**Background**

A city sewer authority inspects its large sewers from the street and buys its equipment by public tender. Its present camera carriers are too low and too weak for these pipes. It needs a tethered, wheeled inspection crawler that carries a pan-and-tilt camera and lamps along the pipe. About 100 a year are expected. The authority's own workshops will service them.

**Goals**

- Work in round pipes of 400 to 1,200 mm bore, and pass a 600 mm manhole opening.
- Hold the lens within a tenth of the bore from the pipe's axis. Reach full height within 30 s, and hold any height without power.
- Look all round the wall, and back to 120° from straight ahead.
- Drive at 20 m/min. At a tyre friction of 0.8 the wheels must slip before the drives stall, in every pipe of the range.
- Carry 1 kg of further lamps or sensors beside the camera.
- Show the way back along the cable, and be traceable from the street with 512 Hz locators.

**Constraints**

- Ready to run, it weighs at most 50 kg, for a lift by two people.
- It runs from the authority's existing reels: 375 V DC, 430 W continuous, over 300 m of screened six-core cable. The cable is 6.5 mm thick, its supply cores are 0.75 mm², and it carries data and video as well.
- If power fails, the wheels must roll freely and the crawler must be hauled out by its cable with up to 1,000 N.
- Sealed to IP68, for sewage, grit and hosing down.
- Camera and wheels come off by hand, without tools.
- Spare parts fit any crawler without matching.

**Design reasoning**

**What the pipe asks for**

I take 41 kg ready to run as the estimate, 42 kg with payload. In a 400 mm pipe the tyres stand on walls that slope by 45°, so each side presses with 42 × 9.81 / 2 / 0.70 = 294 N. At a friction of 0.8 and a contact radius of 0.11 m, slipping the wheels takes 26 N m a side. The other load cases are the 1,000 N haul, the lift leaving its folded position, and hanging in the manhole.

**Decisions**

1. **Four 228 mm tyres on a long, narrow hull.** The hull is 144 wide, with a 370 wheelbase and 236 track. Over the tyre ribs it measures 297, and folded it stands 314 high. In a 400 mm pipe that leaves about 29 mm above the head. The belly clears the wheel plane by 52 mm.

2. **All wheels driven, one motor a side.** The crawler steers by speed difference. A motor in each wheel would need four gear shifts and four sealed cables. Instead a row of module 2 gears joins both axles inside a pocket of the hull: a 19-tooth pinion, four idlers and two 34-tooth axle gears. If one wheel takes the whole 38 N m, the tooth load is 38 / 0.034 = 1,120 N. At the root of the pinion's 10 mm wide teeth that is about 180 MPa, so the gears are hardened 42CrMo4. The two pinions are staggered along the hull, which lets both motors fit into the 92 mm bay.

3. **Two gears and a neutral.** A 100 W motor at 4,000 rpm gives 0.24 N m.
   - Low gear, 250:1, gives 60 N m before losses and is rated at 38 N m, but makes only 11 m/min.
   - High gear, 110:1, makes 26 m/min, but gives less than 20 N m.

   Neither alone meets both targets, and the dead crawler needs a neutral anyway. A sliding dog sleeve gives all three states from one spring-centred 60 N solenoid, which returns to neutral when power fails. The sleeve shifts only with the motor current off. It then bears 2.4 N m of drag and needs about 32 N to come out.

4. **A lift that rises almost straight.** A parallelogram pivoted on the hull would swing the head 512 × (cos 7.5° − cos 66°) = 299 mm fore and aft, which makes the folded crawler that much longer. Here the arm's foot rides on a carriage, and two 232 mm front links hold the arm near its middle. The tip rises 401 mm and strays less than 30 mm. Two bowed links keep the head level. Straight ones would hit the front links' eyes when folded.

5. **A screw moves the carriage.** Folded is the worst place: the tip rises 16 mm for each millimetre of carriage, so each kilogram at the tip costs 158 N. An estimated 8 to 9 kg with payload needs 1,260 to 1,420 N, and the drive is rated at 1,700 N. On a Tr14 × 3 screw of 33% efficiency that takes 1,700 × 0.003 / 2π / 0.33 = 2.5 N m. The 80 W motor gives 0.127 × 26 = 3.3 N m before gearbox losses. The thread's 4.4° lead angle locks by itself, so there is no brake.

6. **The lift motor stays dry.** An actuator in the open trough would need its own sealed housing. The motor sits in the hull, and a toothed belt running up into the nose block turns the screw, so one 12 mm shaft passes one twin-lip seal. A double-row bearing at the tail takes the thrust both ways. Arches beside it drain the trough.

7. **Camera with endless roll and ±135° swivel.** Swivel and endless roll together reach the whole wall. A slip ring carries the wires through the roll axis. Each axis has a 0.25 N m gearmotor with a slip clutch: 0.25 × 67/17 = 0.99 N m at the roll and 0.25 × 56/17 = 0.82 N m at the swivel. A keyed 40 mm spigot and a wing screw hold the camera.

8. **Head.** An aluminium carrier holds four lamps, two floor lamps, the lamp electronics and a spare lamp socket. The locating coil sits in acetal, because metal would shield its field.

9. **Cable joint and lowering.** A stainless fork, knuckle and yoke let the cable swing 90° up or down and 45° sideways. The cable's aramid is potted into the plug, and a key keeps twist off the contacts. The crawler enters a manhole on end, nose down, hung from bail and cable together. Its section then has a diagonal of √(297² + 314²) = 432 mm. On the bail alone it hangs about 45° nose up, and the cable levels it. Each bail screw then holds half of 42 × 9.81 = 412 N, 7 mm outside its rail. On a flat seat, a screw that worked loose would bear 59 MPa in its 6.3 mm neck at rest, and some 180 MPa if a jerk trebled the load, close to the 190 MPa at which stainless 303 may yield. So its 10 mm shoulder sits 8 mm deep in a close counterbore in the rail, and takes the bending at a quarter of that stress.

10. **Supply and wiring.** The cable's loop has 2 × 300 × 0.0175 / 0.75 = 14 Ω and drops 17 V at 1.2 A. A 500 W converter makes 48 V for three equal drive boards and the main board. One screened cable with an M12 plug runs along the left front link and inside the arm to the head.

11. **Sealing.** Hull, head and camera are separate rooms. Each holds dry gas at 0.5 bar and a pressure sensor, so a leak shows before water enters.

**Making, at 100 a year**

- Hull, covers, rails, arm and head parts: 6061-T6, milled and anodised. A casting would need patterns, and its porosity would have to be sealed.
- Axles, pulley shaft, pivots, carriage and camera base: stainless 303, turned or milled. Bail and bowed links are 304.
- Drive gears, quills and dog sleeves: 42CrMo4, turned and hobbed or milled. Gears and quills are hardened, and the quills' journals ground.
- Liner, lids and tray: laser-cut 5052 sheet.
- Cover dowel and idler-pin holes: H7 and within 0.05 mm in hull and cover. The two errors add up to 0.10 mm, so the cover's holes are 0.12 mm wider than the pins' nominal size. The pins may be 0.015 mm over it, which leaves at least 0.10 mm of play.
- Bought: tyres, gearmotors, solenoids, bearings, seals, lead screw, zoom camera, slip ring, converter, rear camera and lamp.

**Assembly and service**

1. Build both gearboxes on the bench and lift them onto dowels in the hull.
2. Fit pinion shafts, axles and idlers.
3. Fit nose block, rails, carriage with screw, end block and thrust bearing.
4. Fit the lift motor, jack the belt taut and clamp it on shims.
5. Fit front links and side covers, then tail, boards and wiring.
6. Pin on the head, plug in its cable, close the belly and fill with gas.
7. Add camera, bail and wheels.

For service, the belly plate opens the electronics. Jacking threads force the side covers off their dowels.

**Check against the brief**

| Target | Verdict |
|---|---|
| 400 to 1,200 mm bore | Met; 29 mm left above the head at 400 |
| 600 mm manhole | Fits on end (432 mm); lowering it on two lines is to be tested |
| Lens within a tenth of the bore | Missed below about 490 mm: at 400 it sits some 106 mm high. Met above: at 1,200 the axis lies 587 mm up, and the lens reaches 652. For the small pipes a cranked adapter must hold the camera at least 106 − 40 = 66 mm lower; its weight comes off the lift's margin, and its shape, contacts and seals have to be worked out |
| Full height in 30 s | Met: 274 mm at 11.5 mm/s, 24 s |
| Height held without power | Met by the screw: its lead angle locks from a friction of 0.08, and 33% efficiency means about 0.15 |
| View to 120° | Met: 135° |
| 20 m/min | Met in high gear: 26, with a pull of 2 × 19 / 0.11 = 345 N; the drag of 300 m of cable is to be measured |
| Slip before stall | Met in low gear: 38 against 26 N m. In high gear, with 19 N m, the drives stall first in the smaller pipes; the buyer must say whether low gear alone may meet this |
| 1 kg payload | To be tested; the lift's margin rests on estimated masses, and its pivots' friction has to be worked out |
| Rear view, 512 Hz tracing | Fitted; tracing range to be tested |
| 50 kg | Met by estimate: 41 kg |
| 430 W | Met, because the main board blocks the lift while the wheels drive. With everything at rated load it would be missed by about 17 W: 48 V × 8 A / 0.9 = 427 W, and the cable loses 20 W. Without the lift's 2 A it is 48 V × 6 A / 0.9 = 320 W, and the cable loses 11 W. All peaks at once would take about 530 W, and without the lift about 410 W |
| Data and video over 300 m | Not shown. Each has its own pair; which bus and video equaliser the reels have must be asked of the buyer, then the link tested |
| Free wheels, 1,000 N haul | To be tested, once the cable joint's screws have counterbores: loose on their flat seats, each would bear 500 N × 4.3 mm / 9.56 mm³ = 225 MPa, over the 190 MPa of stainless 303 |
| IP68 | To be tested, at a depth and time to be agreed with the buyer |
| Camera and wheels by hand | Met: wing screw and knurled caps |
| Spares without matching | Missed at worst. The side covers' holes have enough play for any hull's pins, but the axle bearings' seats and the gearboxes' dowel holes have only general tolerances, by ISO 2768-m ±0.5 mm over the wheelbase, and need close ones. Even with the bearing seats within 0.05 mm, four position errors of 0.025 mm and half the dowels' play, 0.07 mm, could put an axle's outer bearing 0.17 mm off. Over the 24 mm between its bearings that is 0.4°, and such ball bearings stand less than 0.2°. Which tolerances will do, or how else to centre the covers, has to be worked out. The gearboxes on the hull's dowels are to be tested |

Weak spots, all still open:
- The shoulder screws of lift and cable joint carry their loads overhung. They rely on being tight, because their thread necks alone would be highly stressed. The cable joint helps to carry the crawler over the manhole, so these shoulders, like the bail's, must sit in close counterbores that spare the necks. In knuckle and arm the threads already fill the walls, of about 8 and 12 mm, so these must thicken; by how much has to be worked out.
- There is no parking brake. Without power on a slope, the cable must hold the crawler. On a sloping street it could roll at people or into the manhole, so two rubber wheel chocks must come with it (not in the model yet), to go below a wheel on each side whenever it stands on a street; the reels' hold is to be tested.
- Changing gear interrupts the drive, and on a slope the cable must hold the crawler meanwhile. Whether the authority can work that way is a question for it.

**Next**

Four changes still have to be worked out, and the model that follows doesn't have them yet.

Before its release: screw seats of lift and cable joint, tolerances of bearing seats and gearbox dowels, camera adapter, and wheel chocks.

design.py (build123d, millimetres) builds the pieces and their assembly, and ends with product, the parts list, where each made piece names the folder of its shop programs. Its other words: bodies: what moves as one, the first standing still; joins: how the copies of a body hold; joints: a tree, each at 0 in the pose drawn; stops: copies that meet at the end of a range; loops: pins that close a linkage; couples: gears, screws, belts and cables; rolls: how it runs on the floor; order: each copy with the way it comes from, and how far; show: about six seconds of the product at work; along: threaded on before the wire is fixed; yearly: how many are made in a year; spec: the ratings, loads, sizes and flows of such a product; drives: what moves each axis; tools: tool points with their payload; harnesses: wires and cables with their ends, holds and runs, cut to length; tolerances: datums, sizes and fits that matter, by piece. Part 1 of 5:

FILE: design.py
import math
from functools import cache

from build123d import *


X, Y, Z = Vector(1, 0, 0), Vector(0, 1, 0), Vector(0, 0, 1)
SIDES = (1, -1)
ON_BASE = (Align.CENTER, Align.CENTER, Align.MIN)
PITCH = {1.6: 0.35, 2: 0.4, 2.5: 0.45, 3: 0.5, 4: 0.7, 5: 0.8, 6: 1, 8: 1.25}
CLEAR = {1.6: 1.8, 2: 2.4, 2.5: 2.9, 3: 3.4, 4: 4.5, 5: 5.5, 6: 6.6}
GASKET, GASKET_GAP = 0.5, 0.4
BOND_GAP = 0.02  # for retaining compound
SEAT, NIP = 0.005, 0.02  # on the radius of an m5 bearing seat; off the diameter of an N7 housing
BOARD = 1.6


def polar(radius, angle, centre=(0, 0)):
    return centre[0] + radius * math.cos(math.radians(angle)), centre[1] + radius * math.sin(math.radians(angle))


def corners(a, b):
    return [(i * a, j * b) for i in SIDES for j in SIDES]


# Wheels: 2.80/2.50-4 tyres on split four-inch rims
TYRE_R, TYRE_W, LUGS, TYRE_RIBS = 114, 60, 40, [(65, 26), (94, 30.4)]
RIM_R, RIM_FLANGE_R, RIM_HALF, RIM_WEB, VALVE_OFFSET, VALVE_R = 50.8, 59, 22, 4.5, 12, 34
WHEELBASE, TRACK, AXLE_Z = 370, 236, TYRE_R
HUB_D, HUB_X, HUB_LENGTH, WHEEL_HEX, GEAR_HEX = 32, 102, 39, 17, 27
RIM_BOLTS = [polar(29, 45 + 90 * k) for k in range(4)]

# Hull: its origin lies on the floor under the front axle
HULL_X, HULL_BOTTOM, DECK, TAIL = 72, 60, 166, 486
NOSE_R, NOSE_LEAN = 62, 22
NOSE_TANGENT = polar(NOSE_R, 180 - NOSE_LEAN, (0, AXLE_Z))
NOSE_OUT = Vector(0, *polar(1, 180 - NOSE_LEAN))
TROUGH_X, TROUGH_Z, TROUGH_FRONT = 54, 152, 25
BAY_X, BAY_FRONT, BAY_REAR, CEILING, BAY_CORNER = 46, -14, 468, 141, 11
GEAR_FLOOR, GEAR_POCKET_R, END_FLOAT = 60, 37.5, 0.2
COVER_T, COVER_R, COVER_BOSS = 10, 61, 28
CORD, CORD_GROOVE_W, CORD_GROOVE_DEPTH, COVER_CORD_R, BELLY_CORD_OFFSET = 2, 2.8, 1.55, 40.7, 4.5
COVER_SCREWS = [(45 + 70 * k, s * 46.5) for k in range(5) for s in SIDES] + [polar(52, a + turn, (y, 0)) for y, turn in ((0, 180), (WHEELBASE, 0)) for a in (-45, 0, 45)]
COVER_DOWELS = [(10, -46.5), (WHEELBASE - 10, -46.5)]
COVER_JACKS = [(26, -46.5), (WHEELBASE - 26, -46.5)]  # threads for forcing the cover off its dowels
BELLY_T, BELLY_FRONT = 8, -28
BELLY_SCREWS = [(s * 62, -14 + 70 * k) for k in range(8) for s in SIDES]
VALVE_X, VALVE_Z, VALVE_SINK = 47, 154, 3
ROPE_X, ROPE_DIP, ROPE_PIN_R, ROPE_D = 44.5, 22, 54, 4
ROPE_OUT = Vector(0, *polar(1, 180 + ROPE_DIP))
ROPE_PIN = polar(ROPE_PIN_R, 180 + ROPE_DIP, (0, AXLE_Z))
ROPE_TIPS = {1: (Vector(-3, -103, -74), Vector(0.2, -1, -0.3).normalized()), -1: (Vector(-21, -88, -74), Vector(-0.3, -1, -0.3).normalized())}
ROPE_SLEEVE = 36
NOSE_X, NOSE_TOP, NOSE_REAR, NOSE_STEP, NOSE_FOOT, NOSE_SCREW_Z = 23, 220, 18, -46, 133, 141
NOSE_SCREWS, NOSE_CORD_Y, NOSE_CORD = [(s * 12.5, 9) for s in SIDES], -1.25, (37, 31.5, 5)
KNOB_Y, KNOB_H = -5, 17

# Wheel drives
TRAIN_M, AXLE_TEETH, IDLER_TEETH, PINION_TEETH = 2, 34, 33, 19
TRAIN = {1: [AXLE_TEETH, IDLER_TEETH, IDLER_TEETH, PINION_TEETH, IDLER_TEETH, IDLER_TEETH, AXLE_TEETH],
         -1: [AXLE_TEETH, IDLER_TEETH, IDLER_TEETH, IDLER_TEETH, IDLER_TEETH, PINION_TEETH, AXLE_TEETH]}
TRAIN_Y = {s: [TRAIN_M * (sum(t[:k + 1]) - (t[0] + t[k]) / 2) for k in range(len(t))] for s, t in TRAIN.items()}
IDLER_Y = {s: [y for y, teeth in zip(TRAIN_Y[s], TRAIN[s]) if teeth == IDLER_TEETH] for s in SIDES}
COVER_PINS = sorted({(s * (y - WHEELBASE / 2), 0) for s in SIDES for y in IDLER_Y[s]})
PINION_Y = {s: TRAIN_Y[s][TRAIN[s].index(PINION_TEETH)] for s in SIDES}
SHIFT_M, LOW_TEETH, HIGH_TEETH, SHIFT_FACE = 1.25, (20, 40), (32, 28), 8
MOTOR_Y = -SHIFT_M * sum(LOW_TEETH) / 2
PLATE_X, LOW_X, HIGH_X, SLEEVE_X, SHIFT_STROKE, SOLENOID_Z = 4, 5, 36, 13.3, 7, -36
# The dogs' flanks are nearly square: under any torque the sleeve stays in gear by itself from a friction of 0.04, and its solenoid holds it too.
# It is shifted with the motor's current off, when the dogs bear only the gear motor's drag, 2.4 N m; it then comes out with 32 N at a friction of 0.15.
DOGS, DOG_H, DOG_GAP, DOG_SLOPE, LOW_DOGS, HIGH_DOGS = 6, 3, 38, 5, (18, 22.5), (12.7, 15.5)
QUILL_D, QUILL_HEX, SPLINE_R, SLOT_R, SPLINE_W = 18, 12, 17, 17.3, 5
SLEEVE_LENGTH, FORK_T, FORK_R = 15.4, 4, 20
FORK_AT = SLEEVE_X + (SLEEVE_LENGTH - FORK_T) / 2
MOTOR_SCREWS = [(MOTOR_Y + y, z) for y, z in corners(14.5, 14.5)]
PLATE_SCREWS, PLATE_DOWELS = [(-28, -69), (-2, -69), (-2, 36)], [(-15, -66), (-9, 23)]
PLATE_FOOT, PINION_END, PINION_WEB, KEY_X, KEY_LENGTH = 6, 42.5, 38.3, 6, 32
PINION_SHIM, SUPPORT_X, SUPPORT_D, SUPPORT_W = 0.5, 38.8, 22, 6  # bearing 6900 on the motor shaft's end
CASE_END, CASE_SEAT, CASE_TOP = BAY_X - 0.2, 36.5, CEILING - AXLE_Z - 0.1
CASE_SCREWS, CASE_DOWELS = [(-59, 18), (-59, -18), (26, 18), (25, -29.5)], [(-23, 22.5), (17, -36)]

# Lift: a straight-line linkage on a screw-driven carriage; points are (y, z)
LINK_PIVOT, LINK, LINK_X, LINK_T = (-21, 179), 232, 29, 12
ARM, ARM_X, ARM_LUG_X, ARM_FOOT_Z, KNEE = 512, 28, 15, 190, (236, -21)
ARM_ANGLE, ARM_FOLDED, ARM_RAISED = 40.5, 7.5, 66
ARM_BARS = [(330, -2), (452, -8.5)]  # the second lands on the rest knob
BOW, BOW_DEPTH, BOW_SEAT_X, BOW_OFFSET = 56, 18, 30, (-35, -24)
SCREW_Z, END_Y, END_TOP = 169, 468, 186
COUPLING_Y, COUPLING_END, THRUST_Y = 34, 42, TAIL - 12
CAP_T, CAP_SCREWS, DRAIN_X = 10, [(s * 20, 0) for s in SIDES], 21.5
PULLEY_R, BELT_CENTRES, PULLEY_Y, PULLEY_W = 10.6, 65.3, -12.5, 14  # the belt is slack at 65, and has 130 N a strand at 0.3 more
WELL_Y, WELL_SIZE = PULLEY_Y + PULLEY_W / 2, (31, 17, 4.5)
LIFT_MOTOR_Y, LIFT_MOTOR_Z, LIFT_MOTOR_LENGTH, BRACKET_T = 14, SCREW_Z - BELT_CENTRES, 96, 10
LIFT_MOTOR_SCREWS = [polar(13, 45 + 90 * k) for k in range(4)]
BRACKET_TOP, BRACKET_EAR, BRACKET_X, JACK_LENGTH = 33, 9.6, 39, 16
BELT_SHIM = CEILING - LIFT_MOTOR_Z - BRACKET_TOP
BRACKET_SCREWS, JACK_SCREWS = [[(s * x, LIFT_MOTOR_Y - BRACKET_T / 2) for s in SIDES] for x in (33, 24.5)]
RAIL_X, RAIL_OUT, RAIL_FRONT, RAIL_TOP, RAIL_SEAT = 45, 70, 34, 185, 169
RAIL_LAND = 1  # left under the facet at the rail's front corner
RAIL_SCREWS = [(61, 54)] + [(61, 176 + 68 * k) for k in range(5)]
LUG_X, LUG_TOP, LUG_SEAT, LUG_SCREWS = 43, 201, 174, [(56.5, -30), (52, 12)]
END_SCREWS = [(x, (END_Y + TAIL) / 2) for x in (-45, -34, 34, 45)]
LINER_SCREWS = [(s * 22, y) for s in SIDES for y in (70, 250, 430)]
ROLLER_D, ROLLER_Z, ROLLER_Y = 14, ARM_FOOT_Z + BOW_OFFSET[1], (BOW_OFFSET[0], 12)
CARRIAGE_FRONT, CARRIAGE_HORN, NUT_NOSE, POST_AT = -12, 45, 20, 150
CARRIAGE_BOTTOM, MAGNET_AT, DECK_SOCKET = 156, (-22, 12), (-19, 36)


def along_arm(foot, angle, u, n):
    """A point of the arm: u toward its tip, n toward its back."""
    return polar(n, 90 - angle, polar(u, 180 - angle, foot))


def carriage_y(angle):
    """Where the arm's foot stands when the arm rises at that angle."""
    y, z = along_arm((0, ARM_FOOT_Z), angle, *KNEE)
    return LINK_PIVOT[0] + math.sqrt(LINK ** 2 - (z - LINK_PIVOT[1]) ** 2) - y


ARM_FOOT = (carriage_y(ARM_ANGLE), ARM_FOOT_Z)
ARM_KNEE, ARM_TIP = along_arm(ARM_FOOT, ARM_ANGLE, *KNEE), along_arm(ARM_FOOT, ARM_ANGLE, ARM, 0)
BOW_FOOT, BOW_TIP = [(y + BOW_OFFSET[0], z + BOW_OFFSET[1]) for y, z in (ARM_FOOT, ARM_TIP)]
LINK_ANGLE = math.degrees(math.asin((ARM_KNEE[1] - LINK_PIVOT[1]) / LINK))
CARRIAGE_TAIL = round(END_Y - carriage_y(ARM_FOLDED), 1)
STOP_Y = round(carriage_y(ARM_RAISED)) - CARRIAGE_HORN
STOP_LENGTH, STOP_SCREWS = 27, [(s * x, STOP_Y - 21) for s in SIDES for x in (10, 22)]

# Lowering bail
# The crawler hangs free under it at about 135 degrees, and is levelled by its tether; the stop beyond carries the bail alone
BAIL_PIVOT, BAIL_D, BAIL_BEND, BAIL_SWING, BAIL_SEAT = (122, 185), 10, 24, 150, 8
BAIL_PATH = [(77, 18, -5), (77, 168, -5), (63, 314, 17), (0, 336, 23)]

# Head: its origin lies on the camera's axis, in the carrier's front face
HEAD_PIVOT = (167, 6)
HEAD_BOW = (HEAD_PIVOT[0] + BOW_OFFSET[0], HEAD_PIVOT[1] + BOW_OFFSET[1])
CARRIER_X, CARRIER_LENGTH, CARRIER_BOTTOM, CARRIER_TOP = 38, 104, -36, 34
TURRET_Y, TURRET_LENGTH, TURRET_TOP, LOCK_Y = 70, 68, 47, 16
ROOM_Y, ROOM_SIZE, ROOM_TOP = 63.5, (58, 59, 8.5), 31
LID_SIZE, LID_T, LID_SCREWS, LID_CORD_OFFSET = (76, 77, 5), 4, corners(32, 32.5), 3
TOP_SCREWS, LOCK_SCREWS = corners(24.5, 22), [(s * 16, 0) for s in SIDES]
HEAD_BOARD_SIZE, HEAD_BOARD_SCREWS = (55, 56, 7.5), corners(22, 22.5)
SPIGOT_D, SPIGOT_LENGTH, KEY_PIN_R, CONTACT_SCREW_Y = 40, 21, 15.3, 17.5
CAMERA_SOCKET_SCREWS, CAMERA_SOCKET_D, SOCKET_SEAL_Y, CONTACT_SEAL_Y = [(s * 15, 0) for s in SIDES], 18, 27, 13.1
YOKE_LENGTH, YOKE_TOP, YOKE_GLAND_Z, YOKE_SCREWS = 38, 9, -20, [(s * 23, z) for s in SIDES for z in (-30, -5)]
COIL_Z, COIL_LEAD_Z, COIL_FOOT, COIL_SCREWS = 23, 18, 5.5, [(s * 20, z) for s in SIDES for z in (16, 36)]
COIL_TOP, COIL_TOP_SCREWS = 43, [(s * 20, 31) for s in SIDES]
UPPER_LAMP, LOWER_LAMP = (67.5, 46, 14), (72, 0, -33)
UPPER_PORT, LOWER_PORT = (58, 14), (52, -23)  # wire ways (y, z)
UPPER_SCREWS, LOWER_SCREWS, EAR = [(74, 4), (74, 24)], [(7, -3), (28, -3), (66, -23)], 7
LAMP_R, LAMP_THREAD, LAMP_FLOOR, LAMP_NECK, LAMP_RIM, LAMP_SEAL_R, LAMP_GLASS = 22, 32, 12, 17, 27, 19.1, 40
LAMP_GAP = 0.5  # bezel and reflector stand clear, so that only the glass is clamped, onto its seal
LAMP_BOARD_SCREWS, FLOOR_LAMP_Y, FLOOR_LAMP_DROP = [(s * 14, 0) for s in SIDES], 30, 20

# Camera: its origin lies where roll and swivel cross
CAMERA_ROLL, SWIVEL_TO_SOCKET = 5, 107
POD_R, POD_X, POD_HALF, BEZEL_R, BEZEL_T, BEZEL_WALL = 31, 26.3, 40, 33.5, 14, 8
POD_ROOM_R, POD_ROOM_X, POD_FLOOR, TRUNNION_D = 28.5, 19.5, -33, 10.5
BEZEL_SCREWS, LASERS = [(s * 22.7, 0) for s in SIDES], [(0, s * 25) for s in SIDES]
MAIN_LEDS = corners(*polar(23, 55))
SIDE_LEDS = [p for a in (36, 74) for p in corners(*polar(22, a))]
LED_SPACER, LED_BOARD_SCREWS, ZOOM_SCREWS = 1, [(s * 16.5, 0) for s in SIDES], [(s * 16.3, 0) for s in SIDES]
LENS_T, SWIVEL, SWIVEL_STOP_R, CAMERA_VALVE_Y, CAMERA_MOTOR_LENGTH = 5, 135, 12.5, 72, 34
SWIVEL_SEAL_D, SEAL_LEAD, SEAL_LEAD_ANGLE = 14, 0.6, 20  # bore and lead-in of the swivel's O-rings, ISO 3601-2
FORK_X, CHEEK_X, CHEEK_FLOOR, THROAT, FORK_REAR, FORK_Z = 37, 27, 33, 53, 91, 36
SWIVEL_BEARING_X = CHEEK_FLOOR - 4
CHEEK_SCREWS = [(y, s * z) for y, z in ((-8, 17.5), (37, 20), (82, 20)) for s in SIDES]
FORK_SCREWS = corners(32, 24)  # clear of the camera's base
CAMERA_M, CAMERA_PINION, SWIVEL_TEETH, SUN_TEETH = 0.5, 17, 56, 67
SUN_FACE, SUN_NECK, SUN_THREAD, SUN_PITCH, SUN_RELIEF = 2.7, 3.9, 27, 0.5, (-0.2, 0.8)
SWIVEL_IDLERS = [CAMERA_M * SWIVEL_TEETH * k for k in (1, 2)]
SWIVEL_MOTOR_Y, SWIVEL_MOTOR_X = SWIVEL_IDLERS[1] + CAMERA_M * (SWIVEL_TEETH + CAMERA_PINION) / 2, 29
ROLL_MOTOR, ROLL_MOTOR_Y = polar(CAMERA_M * (SUN_TEETH + CAMERA_PINION) / 2, 45), 96
N20_FACE, N20_GEARBOX, N20_SCREWS, N20_GRIP, N20_SPINS = (12, 10), 12, [(s * 4.5, 0) for s in SIDES], 2.2, (-45, 90)  # the N20 gear motor's face, with two M1.6 threads
ROLL_SEAL_Y, ROLL_FACE = 98.3, 100.4  # the seal's lip runs 1.45 inside the base's bore, and 1.1 at the most end play
CAMERA_BOARD_SCREWS = [(-21, 16), (-21, -16), (21, -16)]

# Tail: rear camera and two-axis cable joint
JOINT_Z, PITCH_Y, YAW_Y, SOCKET_Y, STOP_R, STOP_PIN = 94, 52, 29, 35, 10, 5
JOINT_PITCH, JOINT_YAW, JOINT_SCREWS = 90, 45, corners(14, 12)
REAR_EYES, REAR_EYE_Z = (22, -22), 130
PLUG_PINS = [polar(4.5, a) for a in (0, 180, 60, 120, 240, 300)] + [(0, 0)]
PLUG_NOSE_R, PLUG_KEY_W, PLUG_KEY_R, PLUG_KEY_END = 9, 3, 7, 16.3
GUARD_PATH = [(0, 0, 0), (8, 85, 3), (37, 165, -3), (80, 240, -18)]
GUARD_END = Vector(0.55, 0.8, -0.25).normalized()

# Boards in the hull
PILLAR, TRAY_T, STANDOFF = 55, 2, 6
TRAY_PILLARS = [(s * 27, y) for s in SIDES for y in (56, 98)]
DRIVE_BOARD_SIZE, DRIVE_BOARD_Y, DRIVE_BOARD_SCREWS = (74, 46, 2), (42, 90, 138), corners(33, 19)
MAIN_BOARD_SIZE, MAIN_BOARD_Y, MAIN_BOARD_SCREWS = (86, 104, 2), 398, [(s * 37, y) for s in SIDES for y in (0, 46)]
CONVERTER_Y, CONVERTER_SCREWS = 422, corners(25.4, 24.1)  # half-brick hole pattern
FUSE_AT, EARTH_AT = (38.5, 421), (-38, 411)
HOME_OFFSET = 8  # the magnet passes over one blade of the reed, which then has 4 mT along it
HOME_AT, RESISTOR_AT, FLAT_PACK_T = (MAGNET_AT[0] - HOME_OFFSET, 459.5), (22, 459.5), 4
TIES = [(1, 230, 68), (1, 168, 68), (1, 120, 68), (-1, 225, 70), (-1, 150, 68), (-1, 335, 68), (-1, 215, 87), (-1, 112, 93)]


def at(point, way=Z, spin=0):
    """A place whose z points along way."""
    way = Vector(way).normalized()
    across = Y * way.X if abs(way.X) > 0.99 else X - way * way.X
    return Plane(point, x_dir=across, z_dir=way).location * Rot(0, 0, spin)


def outline(points, plane=Plane.XY):
    with BuildSketch(plane) as sketch:
        with BuildLine():
            Polyline(*points, close=True)
        make_face()
    return sketch.sketch


def wrap(circles, plane=Plane.XY):
    """The outline drawn taut round circles (x, y, radius), given anticlockwise."""
    turns = [math.degrees(math.atan2(b[1] - a[1], b[0] - a[0]) - math.acos((a[2] - b[2]) / math.dist(a[:2], b[:2]))) for a, b in zip(circles, circles[1:] + circles[:1])]
    with BuildSketch(plane) as sketch:
        with BuildLine():
            for k, (a, b) in enumerate(zip(circles, circles[1:] + circles[:1])):
                CenterArc(a[:2], a[2], turns[k - 1], (turns[k] - turns[k - 1]) % 360)
                Line(polar(a[2], turns[k], a), polar(b[2], turns[k], b))
        make_face()
    return sketch.sketch


def turned(*points, mode=Mode.ADD):
    """Revolves a half section of (radius, z)."""
    revolve(outline(points, Plane.XZ), Axis.Z, mode=mode)


def holes(points, way, d, depth, lead=0):
    """Holes from points along way; lead is the chamfer at the mouth."""
    with Locations(*[at(p, way) for p in points]):
        Cylinder(d / 2, depth, align=ON_BASE, mode=Mode.SUBTRACT)
        if lead:
            Cone(d / 2 + lead, d / 2, lead, align=ON_BASE, mode=Mode.SUBTRACT)


def tapped(points, way, d, depth, pitch=None):
    """Blind threads, drilled three pitches deeper."""
    pitch = pitch or PITCH[d]
    holes(points, way, d, depth)
    holes(points, way, d - pitch, depth + 3 * pitch)


def countersunk(points, way, d, depth):
    """Clearance holes for ISO 10642 screws."""
    holes(points, way, CLEAR[d], depth, lead=(2.24 * d - CLEAR[d]) / 2)


def hexagon(flats, z0, z1, mode=Mode.SUBTRACT):
    with BuildSketch(Plane.XY.offset(z0)) as sketch:
        RegularPolygon(flats / 2, 6, major_radius=False)
    extrude(sketch.sketch, z1 - z0, mode=mode)


def hex_flats(flats, z0, z1):
    """Six flats on a shaft."""
    with BuildSketch(Plane.XY.offset(z0)) as sketch:
        Circle(flats)
        RegularPolygon(flats / 2, 6, major_radius=False, mode=Mode.SUBTRACT)
    extrude(sketch.sketch, z1 - z0, mode=Mode.SUBTRACT)


def ring_groove(place, radius, width, depth):
    with BuildSketch(Plane(place)) as sketch:
        Circle(radius + width / 2)
        Circle(radius - width / 2, mode=Mode.SUBTRACT)
    extrude(sketch.sketch, -depth, mode=Mode.SUBTRACT)


def shaft_groove(bore, z, width, depth):
    """For an O-ring that seals in a bore of that radius."""
    turned((bore - depth, z - width / 2), (bore, z - width / 2), (bore, z + width / 2), (bore - depth, z + width / 2), mode=Mode.SUBTRACT)


def facet(a, b, c, out):
    """Cuts off what lies beyond the plane through three points."""
    normal = (Vector(b) - Vector(a)).cross(Vector(c) - Vector(a))
    split(bisect_by=Plane(a, z_dir=normal if normal.dot(out) > 0 else -normal), keep=Keep.BOTTOM)


def teeth(module, count, z0, z1):
    """Involute teeth of 20 degrees, the first on +x, thinned by 0.05 module."""
    pitch, base = module * count / 2, module * count / 2 * math.cos(math.radians(20))
    root, tip = pitch - 1.25 * module, pitch + module
    involute = lambda r: math.sqrt(max(r / base, 1) ** 2 - 1) - math.acos(min(base / r, 1))
    half = lambda r: math.degrees((math.pi / 2 - 0.05) / count + involute(pitch) - involute(r))
    start, step, edges = max(base, root), 360 / count, []
    for k in range(count):
        for s in SIDES:
            edges.append(Edge.make_three_point_arc(*[polar(r, k * step + s * half(r)) for r in (start, (start + tip) / 2, tip)]))
            if start > root:
                edges.append(Edge.make_line(*[polar(r, k * step + s * half(r)) for r in (root, start)]))
        edges.append(Edge.make_three_point_arc(*[polar(tip, k * step + s * half(tip)) for s in (-1, 0, 1)]))
        edges.append(Edge.make_three_point_arc(*[polar(root, k * step + a) for a in (half(root), step / 2, step - half(root))]))
    extrude(Pos(0, 0, z0) * Face(Wire(edges)), z1 - z0, dir=Z)


def meshing(spin, count, other, toward=0):
    """The spin at which a wheel meshes with one that lies against the direction toward."""
    return (toward + 180 + 180 / other - (spin - toward) * count / other) % (360 / other)


def cord_groove(path, z):
    with BuildSketch(Plane.XY.offset(z)) as sketch:
        add(path(CORD_GROOVE_W / 2))
        add(path(-CORD_GROOVE_W / 2), mode=Mode.SUBTRACT)
    extrude(sketch.sketch, CORD_GROOVE_DEPTH, mode=Mode.SUBTRACT)


def cover_cord(more=0):
    with BuildSketch() as sketch:
        SlotCenterToCenter(WHEELBASE, 2 * (COVER_CORD_R + more))
    return sketch.sketch


def belly_cord(more=0):
    grow = BELLY_CORD_OFFSET + more
    with BuildSketch() as sketch:
        with Locations((0, (BAY_FRONT + BAY_REAR) / 2)):
            RectangleRounded(2 * (BAY_X + grow), BAY_REAR - BAY_FRONT + 2 * grow, BAY_CORNER + grow)
    return sketch.sketch


def nose_cord(more=0):
    width, length, corner = NOSE_CORD
    with BuildSketch() as sketch:
        with Locations((0, NOSE_CORD_Y)):
            RectangleRounded(width + 2 * more, length + 2 * more, corner + more)
    return sketch.sketch


def nose_y(z):
    """The nose's leaning face at that height."""
    return NOSE_TANGENT[0] + (z - NOSE_TANGENT[1]) * math.tan(math.radians(NOSE_LEAN))


VALVES = [Vector(s * VALVE_X, nose_y(VALVE_Z), VALVE_Z) for s in SIDES]


# ---------------------------------------------------------------- hull

def make_hull():
    with BuildPart() as hull:
        chin = (-math.sqrt(NOSE_R ** 2 - (AXLE_Z - HULL_BOTTOM) ** 2), HULL_BOTTOM)
        with BuildSketch(Plane.YZ):
            with BuildLine():
                ThreePointArc(chin, (-NOSE_R, AXLE_Z), NOSE_TANGENT)
                Polyline(NOSE_TANGENT, (nose_y(DECK), DECK), (TAIL, DECK), (TAIL, HULL_BOTTOM), chin)
            make_face()
        extrude(amount=HULL_X, both=True)
        # Lift trough and the seat of the nose block
        with BuildSketch(Plane.XY.offset(TROUGH_Z)):
            with Locations((0, TROUGH_FRONT)):
                RectangleRounded(2 * TROUGH_X, TAIL, 8.5, align=(Align.CENTER, Align.MIN))
                Rectangle(2 * NOSE_X + 0.2, 200)
        extrude(amount=DECK - TROUGH_Z, mode=Mode.SUBTRACT)
        with Locations((0, NOSE_STEP, NOSE_FOOT - 0.3)):
            Box(2 * NOSE_X + 0.2, 30, 30, align=(Align.CENTER, Align.MAX, Align.MIN), mode=Mode.SUBTRACT)
        holes([(s * (NOSE_X - 4.4), NOSE_STEP, NOSE_FOOT - 0.3) for s in SIDES], Z, 9, 30)  # cutter reliefs
        # Motor bay and belt well
        with BuildSketch(Plane.XY.offset(HULL_BOTTOM)):
            with Locations((0, (BAY_FRONT + BAY_REAR) / 2)):
                RectangleRounded(2 * BAY_X, BAY_REAR - BAY_FRONT, BAY_CORNER)
        extrude(amount=CEILING - HULL_BOTTOM, mode=Mode.SUBTRACT)
        with BuildSketch(Plane.XY.offset(CEILING)):
            with Locations((0, WELL_Y)):
                RectangleRounded(*WELL_SIZE)
        extrude(amount=TROUGH_Z - CEILING, mode=Mode.SUBTRACT)
        for s, valve in zip(SIDES, VALVES):
            # Gear pocket with its bearing seats and pins
            with BuildSketch(Plane.YZ.offset(s * HULL_X)):
                with Locations((WHEELBASE / 2, AXLE_Z)):
                    SlotCenterToCenter(WHEELBASE, 2 * GEAR_POCKET_R)
            extrude(amount=s * (GEAR_FLOOR - HULL_X), mode=Mode.SUBTRACT)
            floor = lambda ys: [(s * GEAR_FLOOR, y, AXLE_Z) for y in ys]
            holes(floor((0, WHEELBASE)), -s * X, 42 - NIP, 12, lead=0.5)  # bearing 6004
            holes(floor((0, WHEELBASE)), -s * X, 36, 26)
            holes(floor([PINION_Y[s]]), -s * X, 32, 9, lead=0.5)  # bearing 6002, which comes out with its shaft
            holes(floor([PINION_Y[s]]), -s * X, 28, 15)
            holes(floor(IDLER_Y[s]), -s * X, 10, 10.5, lead=0.4)
            tapped([(s * HULL_X, y, AXLE_Z + z) for y, z in COVER_SCREWS], -s * X, 4, 8)
            holes([(s * HULL_X, y, AXLE_Z + z) for y, z in COVER_DOWELS], -s * X, 6, 8, lead=0.3)
            # Rope pocket and its pin
            with BuildSketch(Plane(at(Vector(s * ROPE_X, 0, AXLE_Z) + ROPE_OUT * (ROPE_PIN_R - 10), ROPE_OUT))):
                SlotOverall(38, 13, rotation=90)
            extrude(amount=20, mode=Mode.SUBTRACT)
            holes([(s * HULL_X, *ROPE_PIN)], -s * X, 8, 41, lead=0.3)
            # Valve port, drilled through to the gear pocket
            holes([valve], -NOSE_OUT, 19 if s > 0 else 15, VALVE_SINK)
            tapped([valve], -NOSE_OUT, 12, 13, 1.5)
            holes([valve], -NOSE_OUT, 4.5, 39)
            holes([valve - NOSE_OUT * 36 - s * X * 3], s * X, 4.5, 18)
            tapped([(s * x, y, DECK) for x, y in RAIL_SCREWS + LUG_SCREWS], -Z, 4, 9.2)
            tapped([(s * x, PINION_Y[s] + s * y, CEILING) for x, y in PLATE_SCREWS], Z, 4, 7.2)
            holes([(s * x, PINION_Y[s] + s * y, CEILING) for x, y in PLATE_DOWELS], Z, 6, 6.5)
        tapped([(x, y, CEILING) for x, y in BRACKET_SCREWS + [EARTH_AT]], Z, 4, 7.2)
        tapped([(x, y, HULL_BOTTOM) for x, y in BELLY_SCREWS], Z, 5, 10)
        tapped([(x, y, TROUGH_Z) for x, y in END_SCREWS], -Z, 5, 10.5)
        tapped([(x, y, TROUGH_Z) for x, y in LINER_SCREWS], -Z, 3, 5.5)
        tapped([(x, y, TROUGH_Z) for x, y in STOP_SCREWS], -Z, 4, 7)
        tapped([(0, NOSE_STEP, NOSE_SCREW_Z)], Y, 4, 10)
        countersunk([(x, y, CEILING) for x, y in NOSE_SCREWS], Z, 4, TROUGH_Z - CEILING)
        holes([(*DECK_SOCKET, CEILING)], Z, 16, TROUGH_Z - CEILING)  # socket M16 x 1
        posts = TRAY_PILLARS + [(x, MAIN_BOARD_Y + y) for x, y in MAIN_BOARD_SCREWS] + [(x, CONVERTER_Y + y) for x, y in CONVERTER_SCREWS]
        tapped([(x, y, CEILING) for x, y in posts + [FUSE_AT, HOME_AT, RESISTOR_AT]], Z, 3, 7)
        # Tail wall
        holes([(0, TAIL, JOINT_Z)], -Y, 12, TAIL - BAY_REAR)  # gland M12 x 1.5
        holes([(x, TAIL, REAR_EYE_Z) for x in REAR_EYES], -Y, 16, TAIL - BAY_REAR)
        tapped([(x, TAIL, JOINT_Z + z) for x, z in JOINT_SCREWS] + [(0, TAIL, REAR_EYE_Z)], -Y, 5, 13.5)
    return hull.part


def make_side_cover():
    axles = [(s * WHEELBASE / 2, 0) for s in SIDES]
    with BuildPart() as cover:
        with BuildSketch():
            SlotCenterToCenter(WHEELBASE, 2 * COVER_R)
        extrude(amount=COVER_T)
        chamfer(cover.edges().group_by(Axis.Z)[-1], 3)
        with Locations(*axles):
            Cylinder(28, COVER_BOSS, align=ON_BASE)
        holes(axles, Z, 33, COVER_BOSS)
        holes(axles, Z, 47, 12 + END_FLOAT, lead=1)  # slides over bearing 6005
        holes([(x, y, COVER_BOSS) for x, y in axles], -Z, 35, 14, lead=0.8)  # two seals 20 x 35 x 7
        cord_groove(cover_cord, 0)
        countersunk([(y - WHEELBASE / 2, z, COVER_T) for y, z in COVER_SCREWS], -Z, 4, COVER_T)
        holes([(y - WHEELBASE / 2, z) for y, z in COVER_DOWELS], Z, 6.12, 6, lead=0.3)  # with play for the position errors of hull and cover
        holes([(y - WHEELBASE / 2, z) for y, z in COVER_JACKS], Z, 5, COVER_T)
        holes(COVER_PINS, Z, 10.12, 6.3, lead=0.3)  # the idler pins of either side
    return cover.part


def make_belly_plate():
    with BuildPart() as plate:
        with Locations((0, (BELLY_FRONT + TAIL) / 2)):
            Box(2 * HULL_X, TAIL - BELLY_FRONT, BELLY_T, align=ON_BASE)
        fillet(plate.edges().filter_by(Axis.Z), 6)
        chamfer(plate.edges().group_by(Axis.Z)[-1], 3)
        cord_groove(belly_cord, 0)
        countersunk([(x, y, BELLY_T) for x, y in BELLY_SCREWS], -Z, 5, BELLY_T)
    return plate.part


def make_cord(path):
    line = path().wire()
    with BuildPart() as cord:
        with BuildSketch(Plane(line @ 0, z_dir=line % 0)):
            Circle(CORD / 2)
        sweep(path=line)
    return cord.part


def make_nose_block():
    seat, chin, apex, brow = TROUGH_Z, (-59, NOSE_FOOT), (-66, 157), (-50, 212)
    with BuildPart() as block:
        side = [chin, apex, brow, (-40, NOSE_TOP), (9, NOSE_TOP), (9, 196), (NOSE_REAR, 196), (NOSE_REAR, seat), (NOSE_STEP, seat), (NOSE_STEP, NOSE_FOOT)]
        extrude(outline(side, Plane.YZ), NOSE_X, both=True)
        fillet(block.edges().filter_by(Axis.X).filter_by(lambda e: e.center().Z > 200 and e.center().Y < 0), 12)
        chamfer(block.edges().filter_by(lambda e: abs(e.center().X) > NOSE_X - 1 and e.center().Z > apex[1] and e.center().Y < 0), 1)
        for s in SIDES:
            facet((s * 7, *apex), (s * NOSE_X, *chin), Vector(s * NOSE_X, *apex) * 0.6 + Vector(s * NOSE_X, *brow) * 0.4, -Y)
        # Belt pocket, bearing 6800 and seal 12 x 22 x 7
        with BuildSketch(Plane.XY.offset(seat)):
            with Locations((0, WELL_Y)):
                RectangleRounded(*WELL_SIZE)
        extrude(amount=34, mode=Mode.SUBTRACT)
        for d, depth, lead in ((17, 16, 0), (19 - NIP / 2, 13, 0), (22, 7, 0.5)):
            holes([(0, NOSE_REAR, SCREW_Z)], -Y, d, depth, lead)
        for s in SIDES:
            holes([(s * NOSE_X, *LINK_PIVOT)], -s * X, 12, 6, lead=0.3)
        cord_groove(nose_cord, seat)
        tapped([(x, y, seat) for x, y in NOSE_SCREWS], Z, 4, 10)
        tapped([(0, KNOB_Y, NOSE_TOP)], -Z, 8, 21)
        holes([(0, NOSE_STEP, NOSE_SCREW_Z)], -Y, CLEAR[4], 20)
        holes([(0, NOSE_STEP - 9, NOSE_SCREW_Z)], -Y, 8.5, 12)
    return block.part


def make_rest_knob():
    with BuildPart() as knob:
        turned((0, -16), (1.44, -18.5), (3.2, -18.5), (4, -17.7), (4, -2.5), (3.1, -2.5), (3.1, 0), (8, 0), (8, KNOB_H - 4), (10, KNOB_H - 4), (10, KNOB_H - 1), (9, KNOB_H), (0, KNOB_H))
    return knob.part


def make_right_lug():
    with BuildPart() as lug:
        with BuildSketch(Plane.YZ.offset(LUG_X)) as side:
            add(outline([(nose_y(DECK), DECK), (RAIL_FRONT, DECK), (RAIL_FRONT, 179), (-15, LUG_TOP), (nose_y(LUG_TOP), LUG_TOP)]))
            fillet(side.vertices().group_by(Axis.Y)[-1], 14)
        extrude(amount=HULL_X - LUG_X)
        facet((61, 0, LUG_TOP), (61, 10, LUG_TOP), (HULL_X, 0, 172), X)
        holes([(LUG_X, *LINK_PIVOT)], X, 12, 8, lead=0.3)
        holes([(x, y, DECK) for x, y in LUG_SCREWS], Z, CLEAR[4], 10)
        holes([(x, y, LUG_SEAT) for x, y in LUG_SCREWS], Z, 7.5, 30)
    return lug.part


def mirrored(part):
    with BuildPart() as other:
        add(part)
        mirror(about=Plane.YZ, mode=Mode.REPLACE)
    return other.part


def make_left_lug():
    return mirrored(make_right_lug())


def make_right_rail():
    crest, step = 194, 148
    with BuildPart() as rail:
        section = [(RAIL_X, TROUGH_Z + 0.2), (TROUGH_X - 0.1, TROUGH_Z + 0.2), (TROUGH_X - 0.1, DECK), (RAIL_OUT, DECK), (RAIL_OUT, crest), (RAIL_X, crest)]
        extrude(outline(section, Plane.XZ.offset(-RAIL_FRONT)), END_Y - RAIL_FRONT, dir=Y)
        slope = [(RAIL_X, RAIL_TOP), (RAIL_X + 5, RAIL_TOP), (RAIL_OUT, RAIL_SEAT), (RAIL_OUT, crest), (RAIL_X, crest)]
        extrude(outline(slope, Plane.XZ.offset(-step)), END_Y - step, dir=Y, mode=Mode.SUBTRACT)
        # The faceted boss that carries the bail
        facet((0, RAIL_FRONT, 173), (10, RAIL_FRONT, 173), (0, 108, crest), Z)
        facet((RAIL_OUT, RAIL_FRONT, DECK + RAIL_LAND), (58, 108, crest), (RAIL_OUT, 114, crest), Z)
        holes([(RAIL_OUT, *BAIL_PIVOT)], -X, 8, RAIL_OUT - RAIL_X)
        holes([(RAIL_OUT, *BAIL_PIVOT)], -X, 10, BAIL_SEAT, lead=0.3)  # takes the bail screw's shoulder
        # Roller groove
        with BuildSketch(Plane.YZ.offset(RAIL_X)):
            with Locations(((STOP_Y + TAIL) / 2, ROLLER_Z)):
                SlotCenterToCenter(TAIL - STOP_Y, ROLLER_D + 0.1)
        extrude(amount=6.5, mode=Mode.SUBTRACT)
        holes([(x, y, DECK) for x, y in RAIL_SCREWS], Z, CLEAR[4], 5)
        holes([(x, y, RAIL_SEAT) for x, y in RAIL_SCREWS], Z, 8.5, 20)
    return rail.part


def make_left_rail():
    return mirrored(make_right_rail())


def make_trough_liner():
    with BuildPart() as liner:
        with BuildSketch():
            with Locations((0, (TROUGH_FRONT + END_Y) / 2)):
                RectangleRounded(2 * RAIL_X - 1, END_Y - TROUGH_FRONT - 1, 2)
            with Locations((DECK_SOCKET[0], DECK_SOCKET[1] - 10)):
                SlotCenterToCenter(20, 21, rotation=90, mode=Mode.SUBTRACT)
            with Locations((0, STOP_Y - STOP_LENGTH / 2)):
                Rectangle(2 * BOW_SEAT_X + 1, STOP_LENGTH + 1, mode=Mode.SUBTRACT)
        extrude(amount=1.5)
        holes(LINER_SCREWS, Z, CLEAR[3], 1.5)
    return liner.part


def make_end_block():
    with BuildPart() as block:
        with Locations((0, (END_Y + TAIL) / 2, TROUGH_Z)):
            Box(2 * TROUGH_X - 0.2, TAIL - END_Y, END_TOP - TROUGH_Z, align=ON_BASE)
        chamfer(block.edges().filter_by(Axis.Y).group_by(Axis.Z)[-1], 3)
        holes([(0, TAIL, SCREW_Z)], -Y, 26, TAIL - THRUST_Y, lead=0.5)  # bearing 3000
        holes([(0, TAIL, SCREW_Z)], -Y, 21, TAIL - THRUST_Y + 1.5)
        holes([(0, TAIL, SCREW_Z)], -Y, 14.6, TAIL - END_Y)
        # The trough drains and is hosed out through two arches
        with BuildSketch(Plane.XZ.offset(-TAIL)):
            with Locations(*[(s * DRAIN_X, TROUGH_Z) for s in SIDES]):
                RectangleRounded(14, 20, 4.5)
        extrude(amount=TAIL - END_Y, mode=Mode.SUBTRACT)
        holes([(x, TAIL, SCREW_Z) for x, _ in CAP_SCREWS], -Y, 5, TAIL - END_Y)
        holes([(x, y, END_TOP) for x, y in END_SCREWS], -Z, CLEAR[5], END_TOP - TROUGH_Z)
        holes([(x, y, END_TOP) for x, y in END_SCREWS], -Z, 10, 8)
    return block.part


def make_bearing_cap():  # takes the lead screw's thrust
    with BuildPart() as cap:
        extrude(wrap([(*CAP_SCREWS[0], 6), (0, 1, 15), (*CAP_SCREWS[1], 6), (0, -1, 15)]), CAP_T)
        holes([(0, 0)], Z, 21, 6.5)
        holes(CAP_SCREWS, Z, CLEAR[5], CAP_T)
    return cap.part


def make_lift_stop():  # the carriage's horns meet it at the top of the lift
    with BuildPart() as stop:
        with BuildSketch():
            with Locations((0, STOP_Y - STOP_LENGTH / 2)):
                RectangleRounded(2 * BOW_SEAT_X, STOP_LENGTH, 2)
        extrude(amount=9)
        holes(STOP_SCREWS, Z, CLEAR[4], 4)
        holes([(x, y, 4) for x, y in STOP_SCREWS], Z, 8, 5)
    return stop.part


def make_valve(head):
    with BuildPart() as valve:
        turned((0, -8), (6, -8), (6, 0), (head / 2, 0), (head / 2, 2), (head / 2 - 2, 3.5), (0, 3.5))
        if head > 15:
            hexagon(6, 0.5, 3.5)
    return valve.part


def make_rope(side):
    """Wire rope round its pin; both ends lie in the sleeve."""
    tip, way = ROPE_TIPS[side]
    up, reach = ROPE_OUT.cross(X), 4.1 + ROPE_D / 2
    lift = (Z - way * way.Z).normalized() * (ROPE_D / 2 + 0.05)
    with BuildPart() as rope:
        with BuildLine() as lay:
            Line(tip + lift + way * ROPE_SLEEVE, tip + lift)
            Bezier(tip + lift, tip + lift - way * 14, up * reach + ROPE_OUT * 60, up * reach + ROPE_OUT * 8)
            Line(up * reach + ROPE_OUT * 8, up * reach)
            ThreePointArc(up * reach, -ROPE_OUT * reach, -up * reach)
            Bezier(-up * reach, -up * reach + ROPE_OUT * 34, -up * 52 + ROPE_OUT * 42 + X * 18 * (side > 0), tip - lift - way * 50, tip - lift)
            Line(tip - lift, tip - lift + way * ROPE_SLEEVE)
        with BuildSketch(Plane(tip + lift + way * ROPE_SLEEVE, z_dir=way)):
            Circle(ROPE_D / 2)
        sweep(path=lay.wire())
    return rope.part


def make_rope_sleeve():
    with BuildPart() as sleeve:
        Cylinder(6, ROPE_SLEEVE, align=ON_BASE)
        with Locations(*[(0, 0, 6 + 12 * k) for k in range(3)]):
            Cylinder(6.8, 4)
        holes([(0, s * (ROPE_D / 2 + 0.05)) for s in SIDES], Z, ROPE_D, ROPE_SLEEVE)
    return sleeve.part


# ---------------------------------------------------------------- wheels

def tyre_room(wall):
    """The half section inside the casing, less a wall."""
    with BuildSketch(Plane.XZ) as sketch:
        with BuildLine():
            bead = RIM_HALF - 6 - wall
            Polyline((RIM_FLANGE_R + 3, -bead), (RIM_R + wall, -bead), (RIM_R + wall, bead), (RIM_FLANGE_R + 3, bead))
            for s in SIDES:
                ThreePointArc((RIM_FLANGE_R + 3, s * bead), (82, s * (25 - wall)), (101 - wall, s * (16 - wall)))
            ThreePointArc((101 - wall, 16 - wall), (105 - wall, 0), (101 - wall, wall - 16))
        make_face()
    return sketch.sketch


def make_tyre():
    shoulder = (TYRE_R - 4, 24.5)
    wave = [(0, 5.5), (2.2, 10), (-0.8, 16), (0.8, 22), (0.8, 31)]
    with BuildPart() as tyre:
        with BuildSketch(Plane.XZ):
            with BuildLine():
                Polyline((RIM_FLANGE_R + 0.5, -RIM_HALF), (RIM_R, -RIM_HALF), (RIM_R, RIM_HALF), (RIM_FLANGE_R + 0.5, RIM_HALF))
                for s in SIDES:
                    ThreePointArc((RIM_FLANGE_R + 0.5, s * RIM_HALF), (86, s * TYRE_W / 2), (shoulder[0], s * shoulder[1]))
                ThreePointArc(shoulder, (TYRE_R, 0), (shoulder[0], -shoulder[1]))
            make_face()
        revolve(axis=Axis.Z)
        revolve(tyre_room(0), Axis.Z, mode=Mode.SUBTRACT)
        for s in SIDES:
            # Ribs round the side wall
            for r, z in TYRE_RIBS:
                turned((r - 1.8, s * (z - 2)), (r + 1.8, s * (z - 2)), (r + 0.6, s * z), (r - 0.6, s * z))
            # A groove beside the centre rib, wavy cross grooves, and notches down the shoulder
            turned((TYRE_R - 2, s * 3), (TYRE_R + 1, s * 3), (TYRE_R + 1, s * 4.4), (TYRE_R - 2, s * 4.4), mode=Mode.SUBTRACT)
            groove = outline([(y + 1.3 + z / 20, s * z) for y, z in wave] + [(y - 1.3 - z / 20, s * z) for y, z in wave[::-1]], Plane.YZ.offset(TYRE_R - 7))
            notch = outline([(97, s * 30), (shoulder[0] + 2, s * 30), (shoulder[0] + 2, s * 21)], Plane.XZ)
            turns = [(k + 0.3 + s / 4) * 360 / LUGS for k in range(LUGS)]
            add([Rot(0, 0, a) * Solid.extrude(groove.face(), X * 9) for a in turns], mode=Mode.SUBTRACT)
            add([Rot(0, 0, a + part * 360 / LUGS) * Solid.extrude(notch.face(), Y * 2) for a in turns for part in (0.35, 0.64)], mode=Mode.SUBTRACT)
    return tyre.part


def make_inner_tube():  # its bent valve points out of the wheel
    root = (RIM_R + 0.6, 0, VALVE_OFFSET)
    with BuildPart() as tube:
        revolve(tyre_room(0), Axis.Z)
        revolve(tyre_room(1.2), Axis.Z, mode=Mode.SUBTRACT)
        with BuildLine() as stem:
            FilletPolyline(root, (VALVE_R, 0, VALVE_OFFSET), (VALVE_R, 0, TYRE_W / 2 - 1), radius=6)
        for r, mode in ((3.8, Mode.ADD), (1.5, Mode.SUBTRACT)):
            with BuildSketch(Plane(root, z_dir=X)):
                Circle(r)
            sweep(path=stem.wire(), mode=mode)
        holes([root], X, 3, 1.4)
    return tube.part


def make_rim_half():
    lip = RIM_HALF + 3
    with BuildPart() as rim:
        turned((HUB_D / 2 + 0.5, 0), (RIM_R - 0.5, 0), (RIM_R, 0.5), (RIM_R, RIM_HALF), (RIM_FLANGE_R - 1, RIM_HALF), (RIM_FLANGE_R, RIM_HALF + 1), (RIM_FLANGE_R, lip - 1), (RIM_FLANGE_R - 1, lip),
               (49, lip), (46, lip - 3), (46, RIM_WEB + 3), (43, RIM_WEB), (HUB_D / 2, RIM_WEB), (HUB_D / 2, 0.5))
        holes(RIM_BOLTS, Z, CLEAR[6], RIM_WEB)
        holes([(40, 0, VALVE_OFFSET)], X, 8.5, 12)  # for the valve stem
    return rim.part


def make_hub():
    face, r = TRACK / 2 - RIM_WEB - HUB_X, HUB_D / 2 - 0.05
    with BuildPart() as hub:
        turned((0, 0), (r, 0), (r, face - 8), (36, face - 8), (36, face), (r, face), (r, HUB_LENGTH - 0.8), (r - 0.8, HUB_LENGTH), (0, HUB_LENGTH))
        hexagon(WHEEL_HEX, 0, HUB_LENGTH)
        holes([(x, y, face) for x, y in RIM_BOLTS], -Z, 6, 8)
    return hub.part


def make_wheel_lock():
    """A knurled cap that holds the wheel on without a tool; an O-ring under it keeps it from working loose."""
    with BuildPart() as lock:
        turned((0, -15), (3.2, -15), (4, -14.2), (4, -2.5), (3.1, -2.5), (3.1, 0), (16.5, 0), (16.5, 5), (15, 6.5), (5, 6.5), (5, 5.5), (0, 5.5))
    return lock.part


# ---------------------------------------------------------------- wheel drives

def make_axle():
    shoulder, end = HUB_X - GEAR_FLOOR, HUB_X + HUB_LENGTH - 1 - GEAR_FLOOR
    inner, outer = 10 + SEAT, 12.5 + SEAT
    with BuildPart() as axle:
        # Seats of bearings 6004 and 6005; the outer one passes clear over the seal track, which begins with a cone
        turned((0, -12), (9.5, -12), (inner, -11.5), (inner, 0), (13.4, 0), (13.4, 0.6), (16.4, 0.6), (16.4, 2), (15.2, 2), (15.2, 11.4), (14.6, 12), (outer, 12), (outer, 24.2), (12, 25.2),
               (10, 25.2), (10, shoulder - 1.8), (9.5, shoulder), (9.5, end - 1), (8.5, end), (0, end))
        hex_flats(GEAR_HEX - 0.06, 2, 12)
        hex_flats(WHEEL_HEX - 0.1, shoulder, end)
        tapped([(0, 0, end)], -Z, 8, 17)
    return axle.part


def make_axle_gear():
    with BuildPart() as gear:
        teeth(TRAIN_M, AXLE_TEETH, 0, 9)
        Cylinder(16, 10, align=ON_BASE)
        hexagon(GEAR_HEX, 0, 10)
    return gear.part


def make_idler():
    with BuildPart() as gear:
        teeth(TRAIN_M, IDLER_TEETH, 0.8, 10.8)
        Cylinder(11, 11.6, align=ON_BASE)
        holes([(0, 0, 11.6)], -Z, 14, 11.6, lead=0.4)
    return gear.part


def make_pinion_shaft():
    start, seat = LOW_X + 1, HIGH_X + SHIFT_FACE + 0.1
    with BuildPart() as shaft:
        turned((0, start), (5, start), (6.7, start + 3), (6.7, seat), (7.1, seat), (7.5 + SEAT, seat + 0.7), (7.5 + SEAT, GEAR_FLOOR), (10, GEAR_FLOOR), (10, HULL_X - 0.2), (0, HULL_X - 0.2))
        hex_flats(QUILL_HEX - 0.06, start, seat)
        teeth(TRAIN_M, PINION_TEETH, GEAR_FLOOR + 1, HULL_X - 1)
    return shaft.part


def make_quill():
    """The gearbox's own hollow shaft: its collar parts the two wheels, and the sleeve slides on its splines."""
    r, inner, outer, end = QUILL_D / 2 - 0.02, LOW_X + SHIFT_FACE + 0.1, HIGH_X - 0.1, HIGH_X + SHIFT_FACE
    with BuildPart() as quill:
        turned((0, -PLATE_X), (r - 0.5, -PLATE_X), (r, 0.8 - PLATE_X), (r, inner), (10.5, inner), (10.5, outer), (r, outer), (r, end - 0.8), (r - 0.5, end), (0, end))
        with BuildSketch(Plane.XY.offset(inner + DOG_H + 0.4)) as splines:
            Circle(10.8)
            with PolarLocations(0, DOGS // 2, angular_range=180):
                Rectangle(3 * SPLINE_R, SPLINE_W - 0.1)
            Circle(SPLINE_R, mode=Mode.INTERSECT)
            fillet(splines.vertices().filter_by(lambda v: math.hypot(v.X, v.Y) < 11), 3.1)
        extrude(amount=outer - inner - 2 * (DOG_H + 0.4))
        hexagon(QUILL_HEX, -PLATE_X, end)
    return quill.part


def make_thrust_collar():
    length = GEAR_FLOOR - 9 - HIGH_X - SHIFT_FACE - 0.1
    with BuildPart() as collar:
        turned((7.55, 0), (12, 0), (12, 4), (10, 4), (10, length), (7.95, length), (7.55, length - 0.4))
    return collar.part

def dogs(place, inner, outer):
    """A ring of dogs that taper toward their tips; the flanks are radial at half height, and a gap lies on +x."""
    half, lean = 180 / DOGS - DOG_GAP / 2, math.tan(math.radians(DOG_SLOPE))
    with BuildPart() as dog:
        turned((inner, 0), (outer, 0), (outer, DOG_H), (inner, DOG_H))
        for s in SIDES:
            split(bisect_by=Plane((0, 0, DOG_H / 2), z_dir=(*polar(1, s * (half + 90)), lean)), keep=Keep.BOTTOM)
    return [place * Rot(0, 0, (k + 0.5) * 360 / DOGS) * dog.part for k in range(DOGS)]


def shift_wheel(count, inner, outer):
    with BuildPart() as wheel:
        teeth(SHIFT_M, count, 0, SHIFT_FACE)
        add(dogs(Pos(0, 0, SHIFT_FACE) * Rot(0, 0, 180 / DOGS - 180 / count), inner - 0.2, outer + 0.2))
        holes([(0, 0)], Z, QUILL_D + 2, SHIFT_FACE, lead=0.3)
    return wheel.part


def make_low_wheel():
    return shift_wheel(LOW_TEETH[1], *LOW_DOGS)


def make_high_wheel():
    return shift_wheel(HIGH_TEETH[1], *HIGH_DOGS)


def shift_pinion(count, face, recess=0):
    length = (PINION_END - LOW_X) / 2
    with BuildPart() as pinion:
        teeth(SHIFT_M, count, 0, face)
        Cylinder(9.5, length, align=ON_BASE)
        if recess:
            holes([(0, 0)], Z, SUPPORT_D + 6.5, recess)
        holes([(0, 0, recess)], Z, 10, length, lead=0.3)
        Box(6.4, 3, length, align=(Align.MIN, Align.CENTER, Align.MIN), mode=Mode.SUBTRACT)  # keyway DIN 6885, 3 x 3
    return pinion.part


def make_low_pinion():
    return shift_pinion(LOW_TEETH[0], SHIFT_FACE)


def make_high_pinion():
    """Dished, so that the bearing of the shaft's end stands under its teeth."""
    return shift_pinion(HIGH_TEETH[0], PINION_END - HIGH_X, PINION_END - PINION_WEB)


def make_dog_sleeve():
    bore, rim, top = HIGH_DOGS[0], LOW_DOGS[1] + 0.2, SLEEVE_LENGTH - DOG_H
    near, far = [(SLEEVE_LENGTH - s * (FORK_T + 0.2)) / 2 for s in SIDES]
    with BuildPart() as sleeve:
        turned((bore, DOG_H), (rim, DOG_H), (rim, near), (FORK_R - 0.4, near), (FORK_R - 0.4, far), (rim, far), (rim, top), (bore, top))
        with PolarLocations(0, DOGS // 2, angular_range=180):
            Box(2 * SLOT_R, SPLINE_W, SLEEVE_LENGTH, align=ON_BASE, mode=Mode.SUBTRACT)
        add(dogs(Pos(0, 0, DOG_H) * Rot(180, 0, 0), *LOW_DOGS) + dogs(Pos(0, 0, top), *HIGH_DOGS))
    return sleeve.part


def make_shift_fork():
    """Its throat is relieved, so that the prongs push the sleeve near its axis."""
    axis, prong = -SOLENOID_Z, FORK_R + 1.5
    with BuildPart() as fork:
        with BuildSketch():
            add(wrap([(0, 0, 7), (prong - 10, axis - 14, 13), (prong, axis + 4, 3), (-prong, axis + 4, 3), (10 - prong, axis - 14, 13)]))
            with Locations((0, axis + 7)):
                SlotCenterToCenter(20, 2 * FORK_R, rotation=90, mode=Mode.SUBTRACT)
        extrude(amount=FORK_T)
        holes([(0, 0)], Z, CLEAR[4], FORK_T)
    return fork.part


def gearbox_outline(top):
    """Of plate and case, with a sump for the shift fork."""
    with BuildSketch(Plane.YZ) as sketch:
        add(outline([(-64, top), (-64, -25), (-23.5, -25), (-4, -47), (12, -47), (31, -33), (31, top)]))
        fillet(sketch.vertices().filter_by(lambda v: v.Y < 0), 5.5)
    return sketch.sketch


def make_gear_plate():
    """Its origin lies on the pinion shaft's axis."""
    top = CEILING - AXLE_Z
    with BuildPart() as plate:
        extrude(gearbox_outline(top), PLATE_X, both=True)
        with BuildSketch(Plane.XY.offset(top)):
            add(outline([(-35, -74.5), (PLATE_X, -74.5), (PLATE_X, 42), (-10, 42), (-35, -45)]))
        extrude(amount=-PLATE_FOOT)
        holes([(-PLATE_X, MOTOR_Y, 0)], X, 22, 2 * PLATE_X, lead=0.4)
        holes([(PLATE_X, 0, 0)], -X, QUILL_D + 2, 2 * PLATE_X, lead=0.3)
        holes([(PLATE_X, 0, SOLENOID_Z)], -X, 14, 2 * PLATE_X)
        countersunk([(PLATE_X, y, z) for y, z in MOTOR_SCREWS], -X, 4, 2 * PLATE_X)
        holes([(PLATE_X, y, z) for y, z in CASE_SCREWS], -X, 4, 2 * PLATE_X)
        holes([(PLATE_X, y, z) for y, z in CASE_DOWELS], -X, 4 - NIP, 6.5)
        holes([(x, y, top) for x, y in PLATE_SCREWS], -Z, CLEAR[4], PLATE_FOOT)
        holes([(x, y, top) for x, y in PLATE_DOWELS], -Z, 6.02, PLATE_FOOT, lead=0.4)
    return plate.part
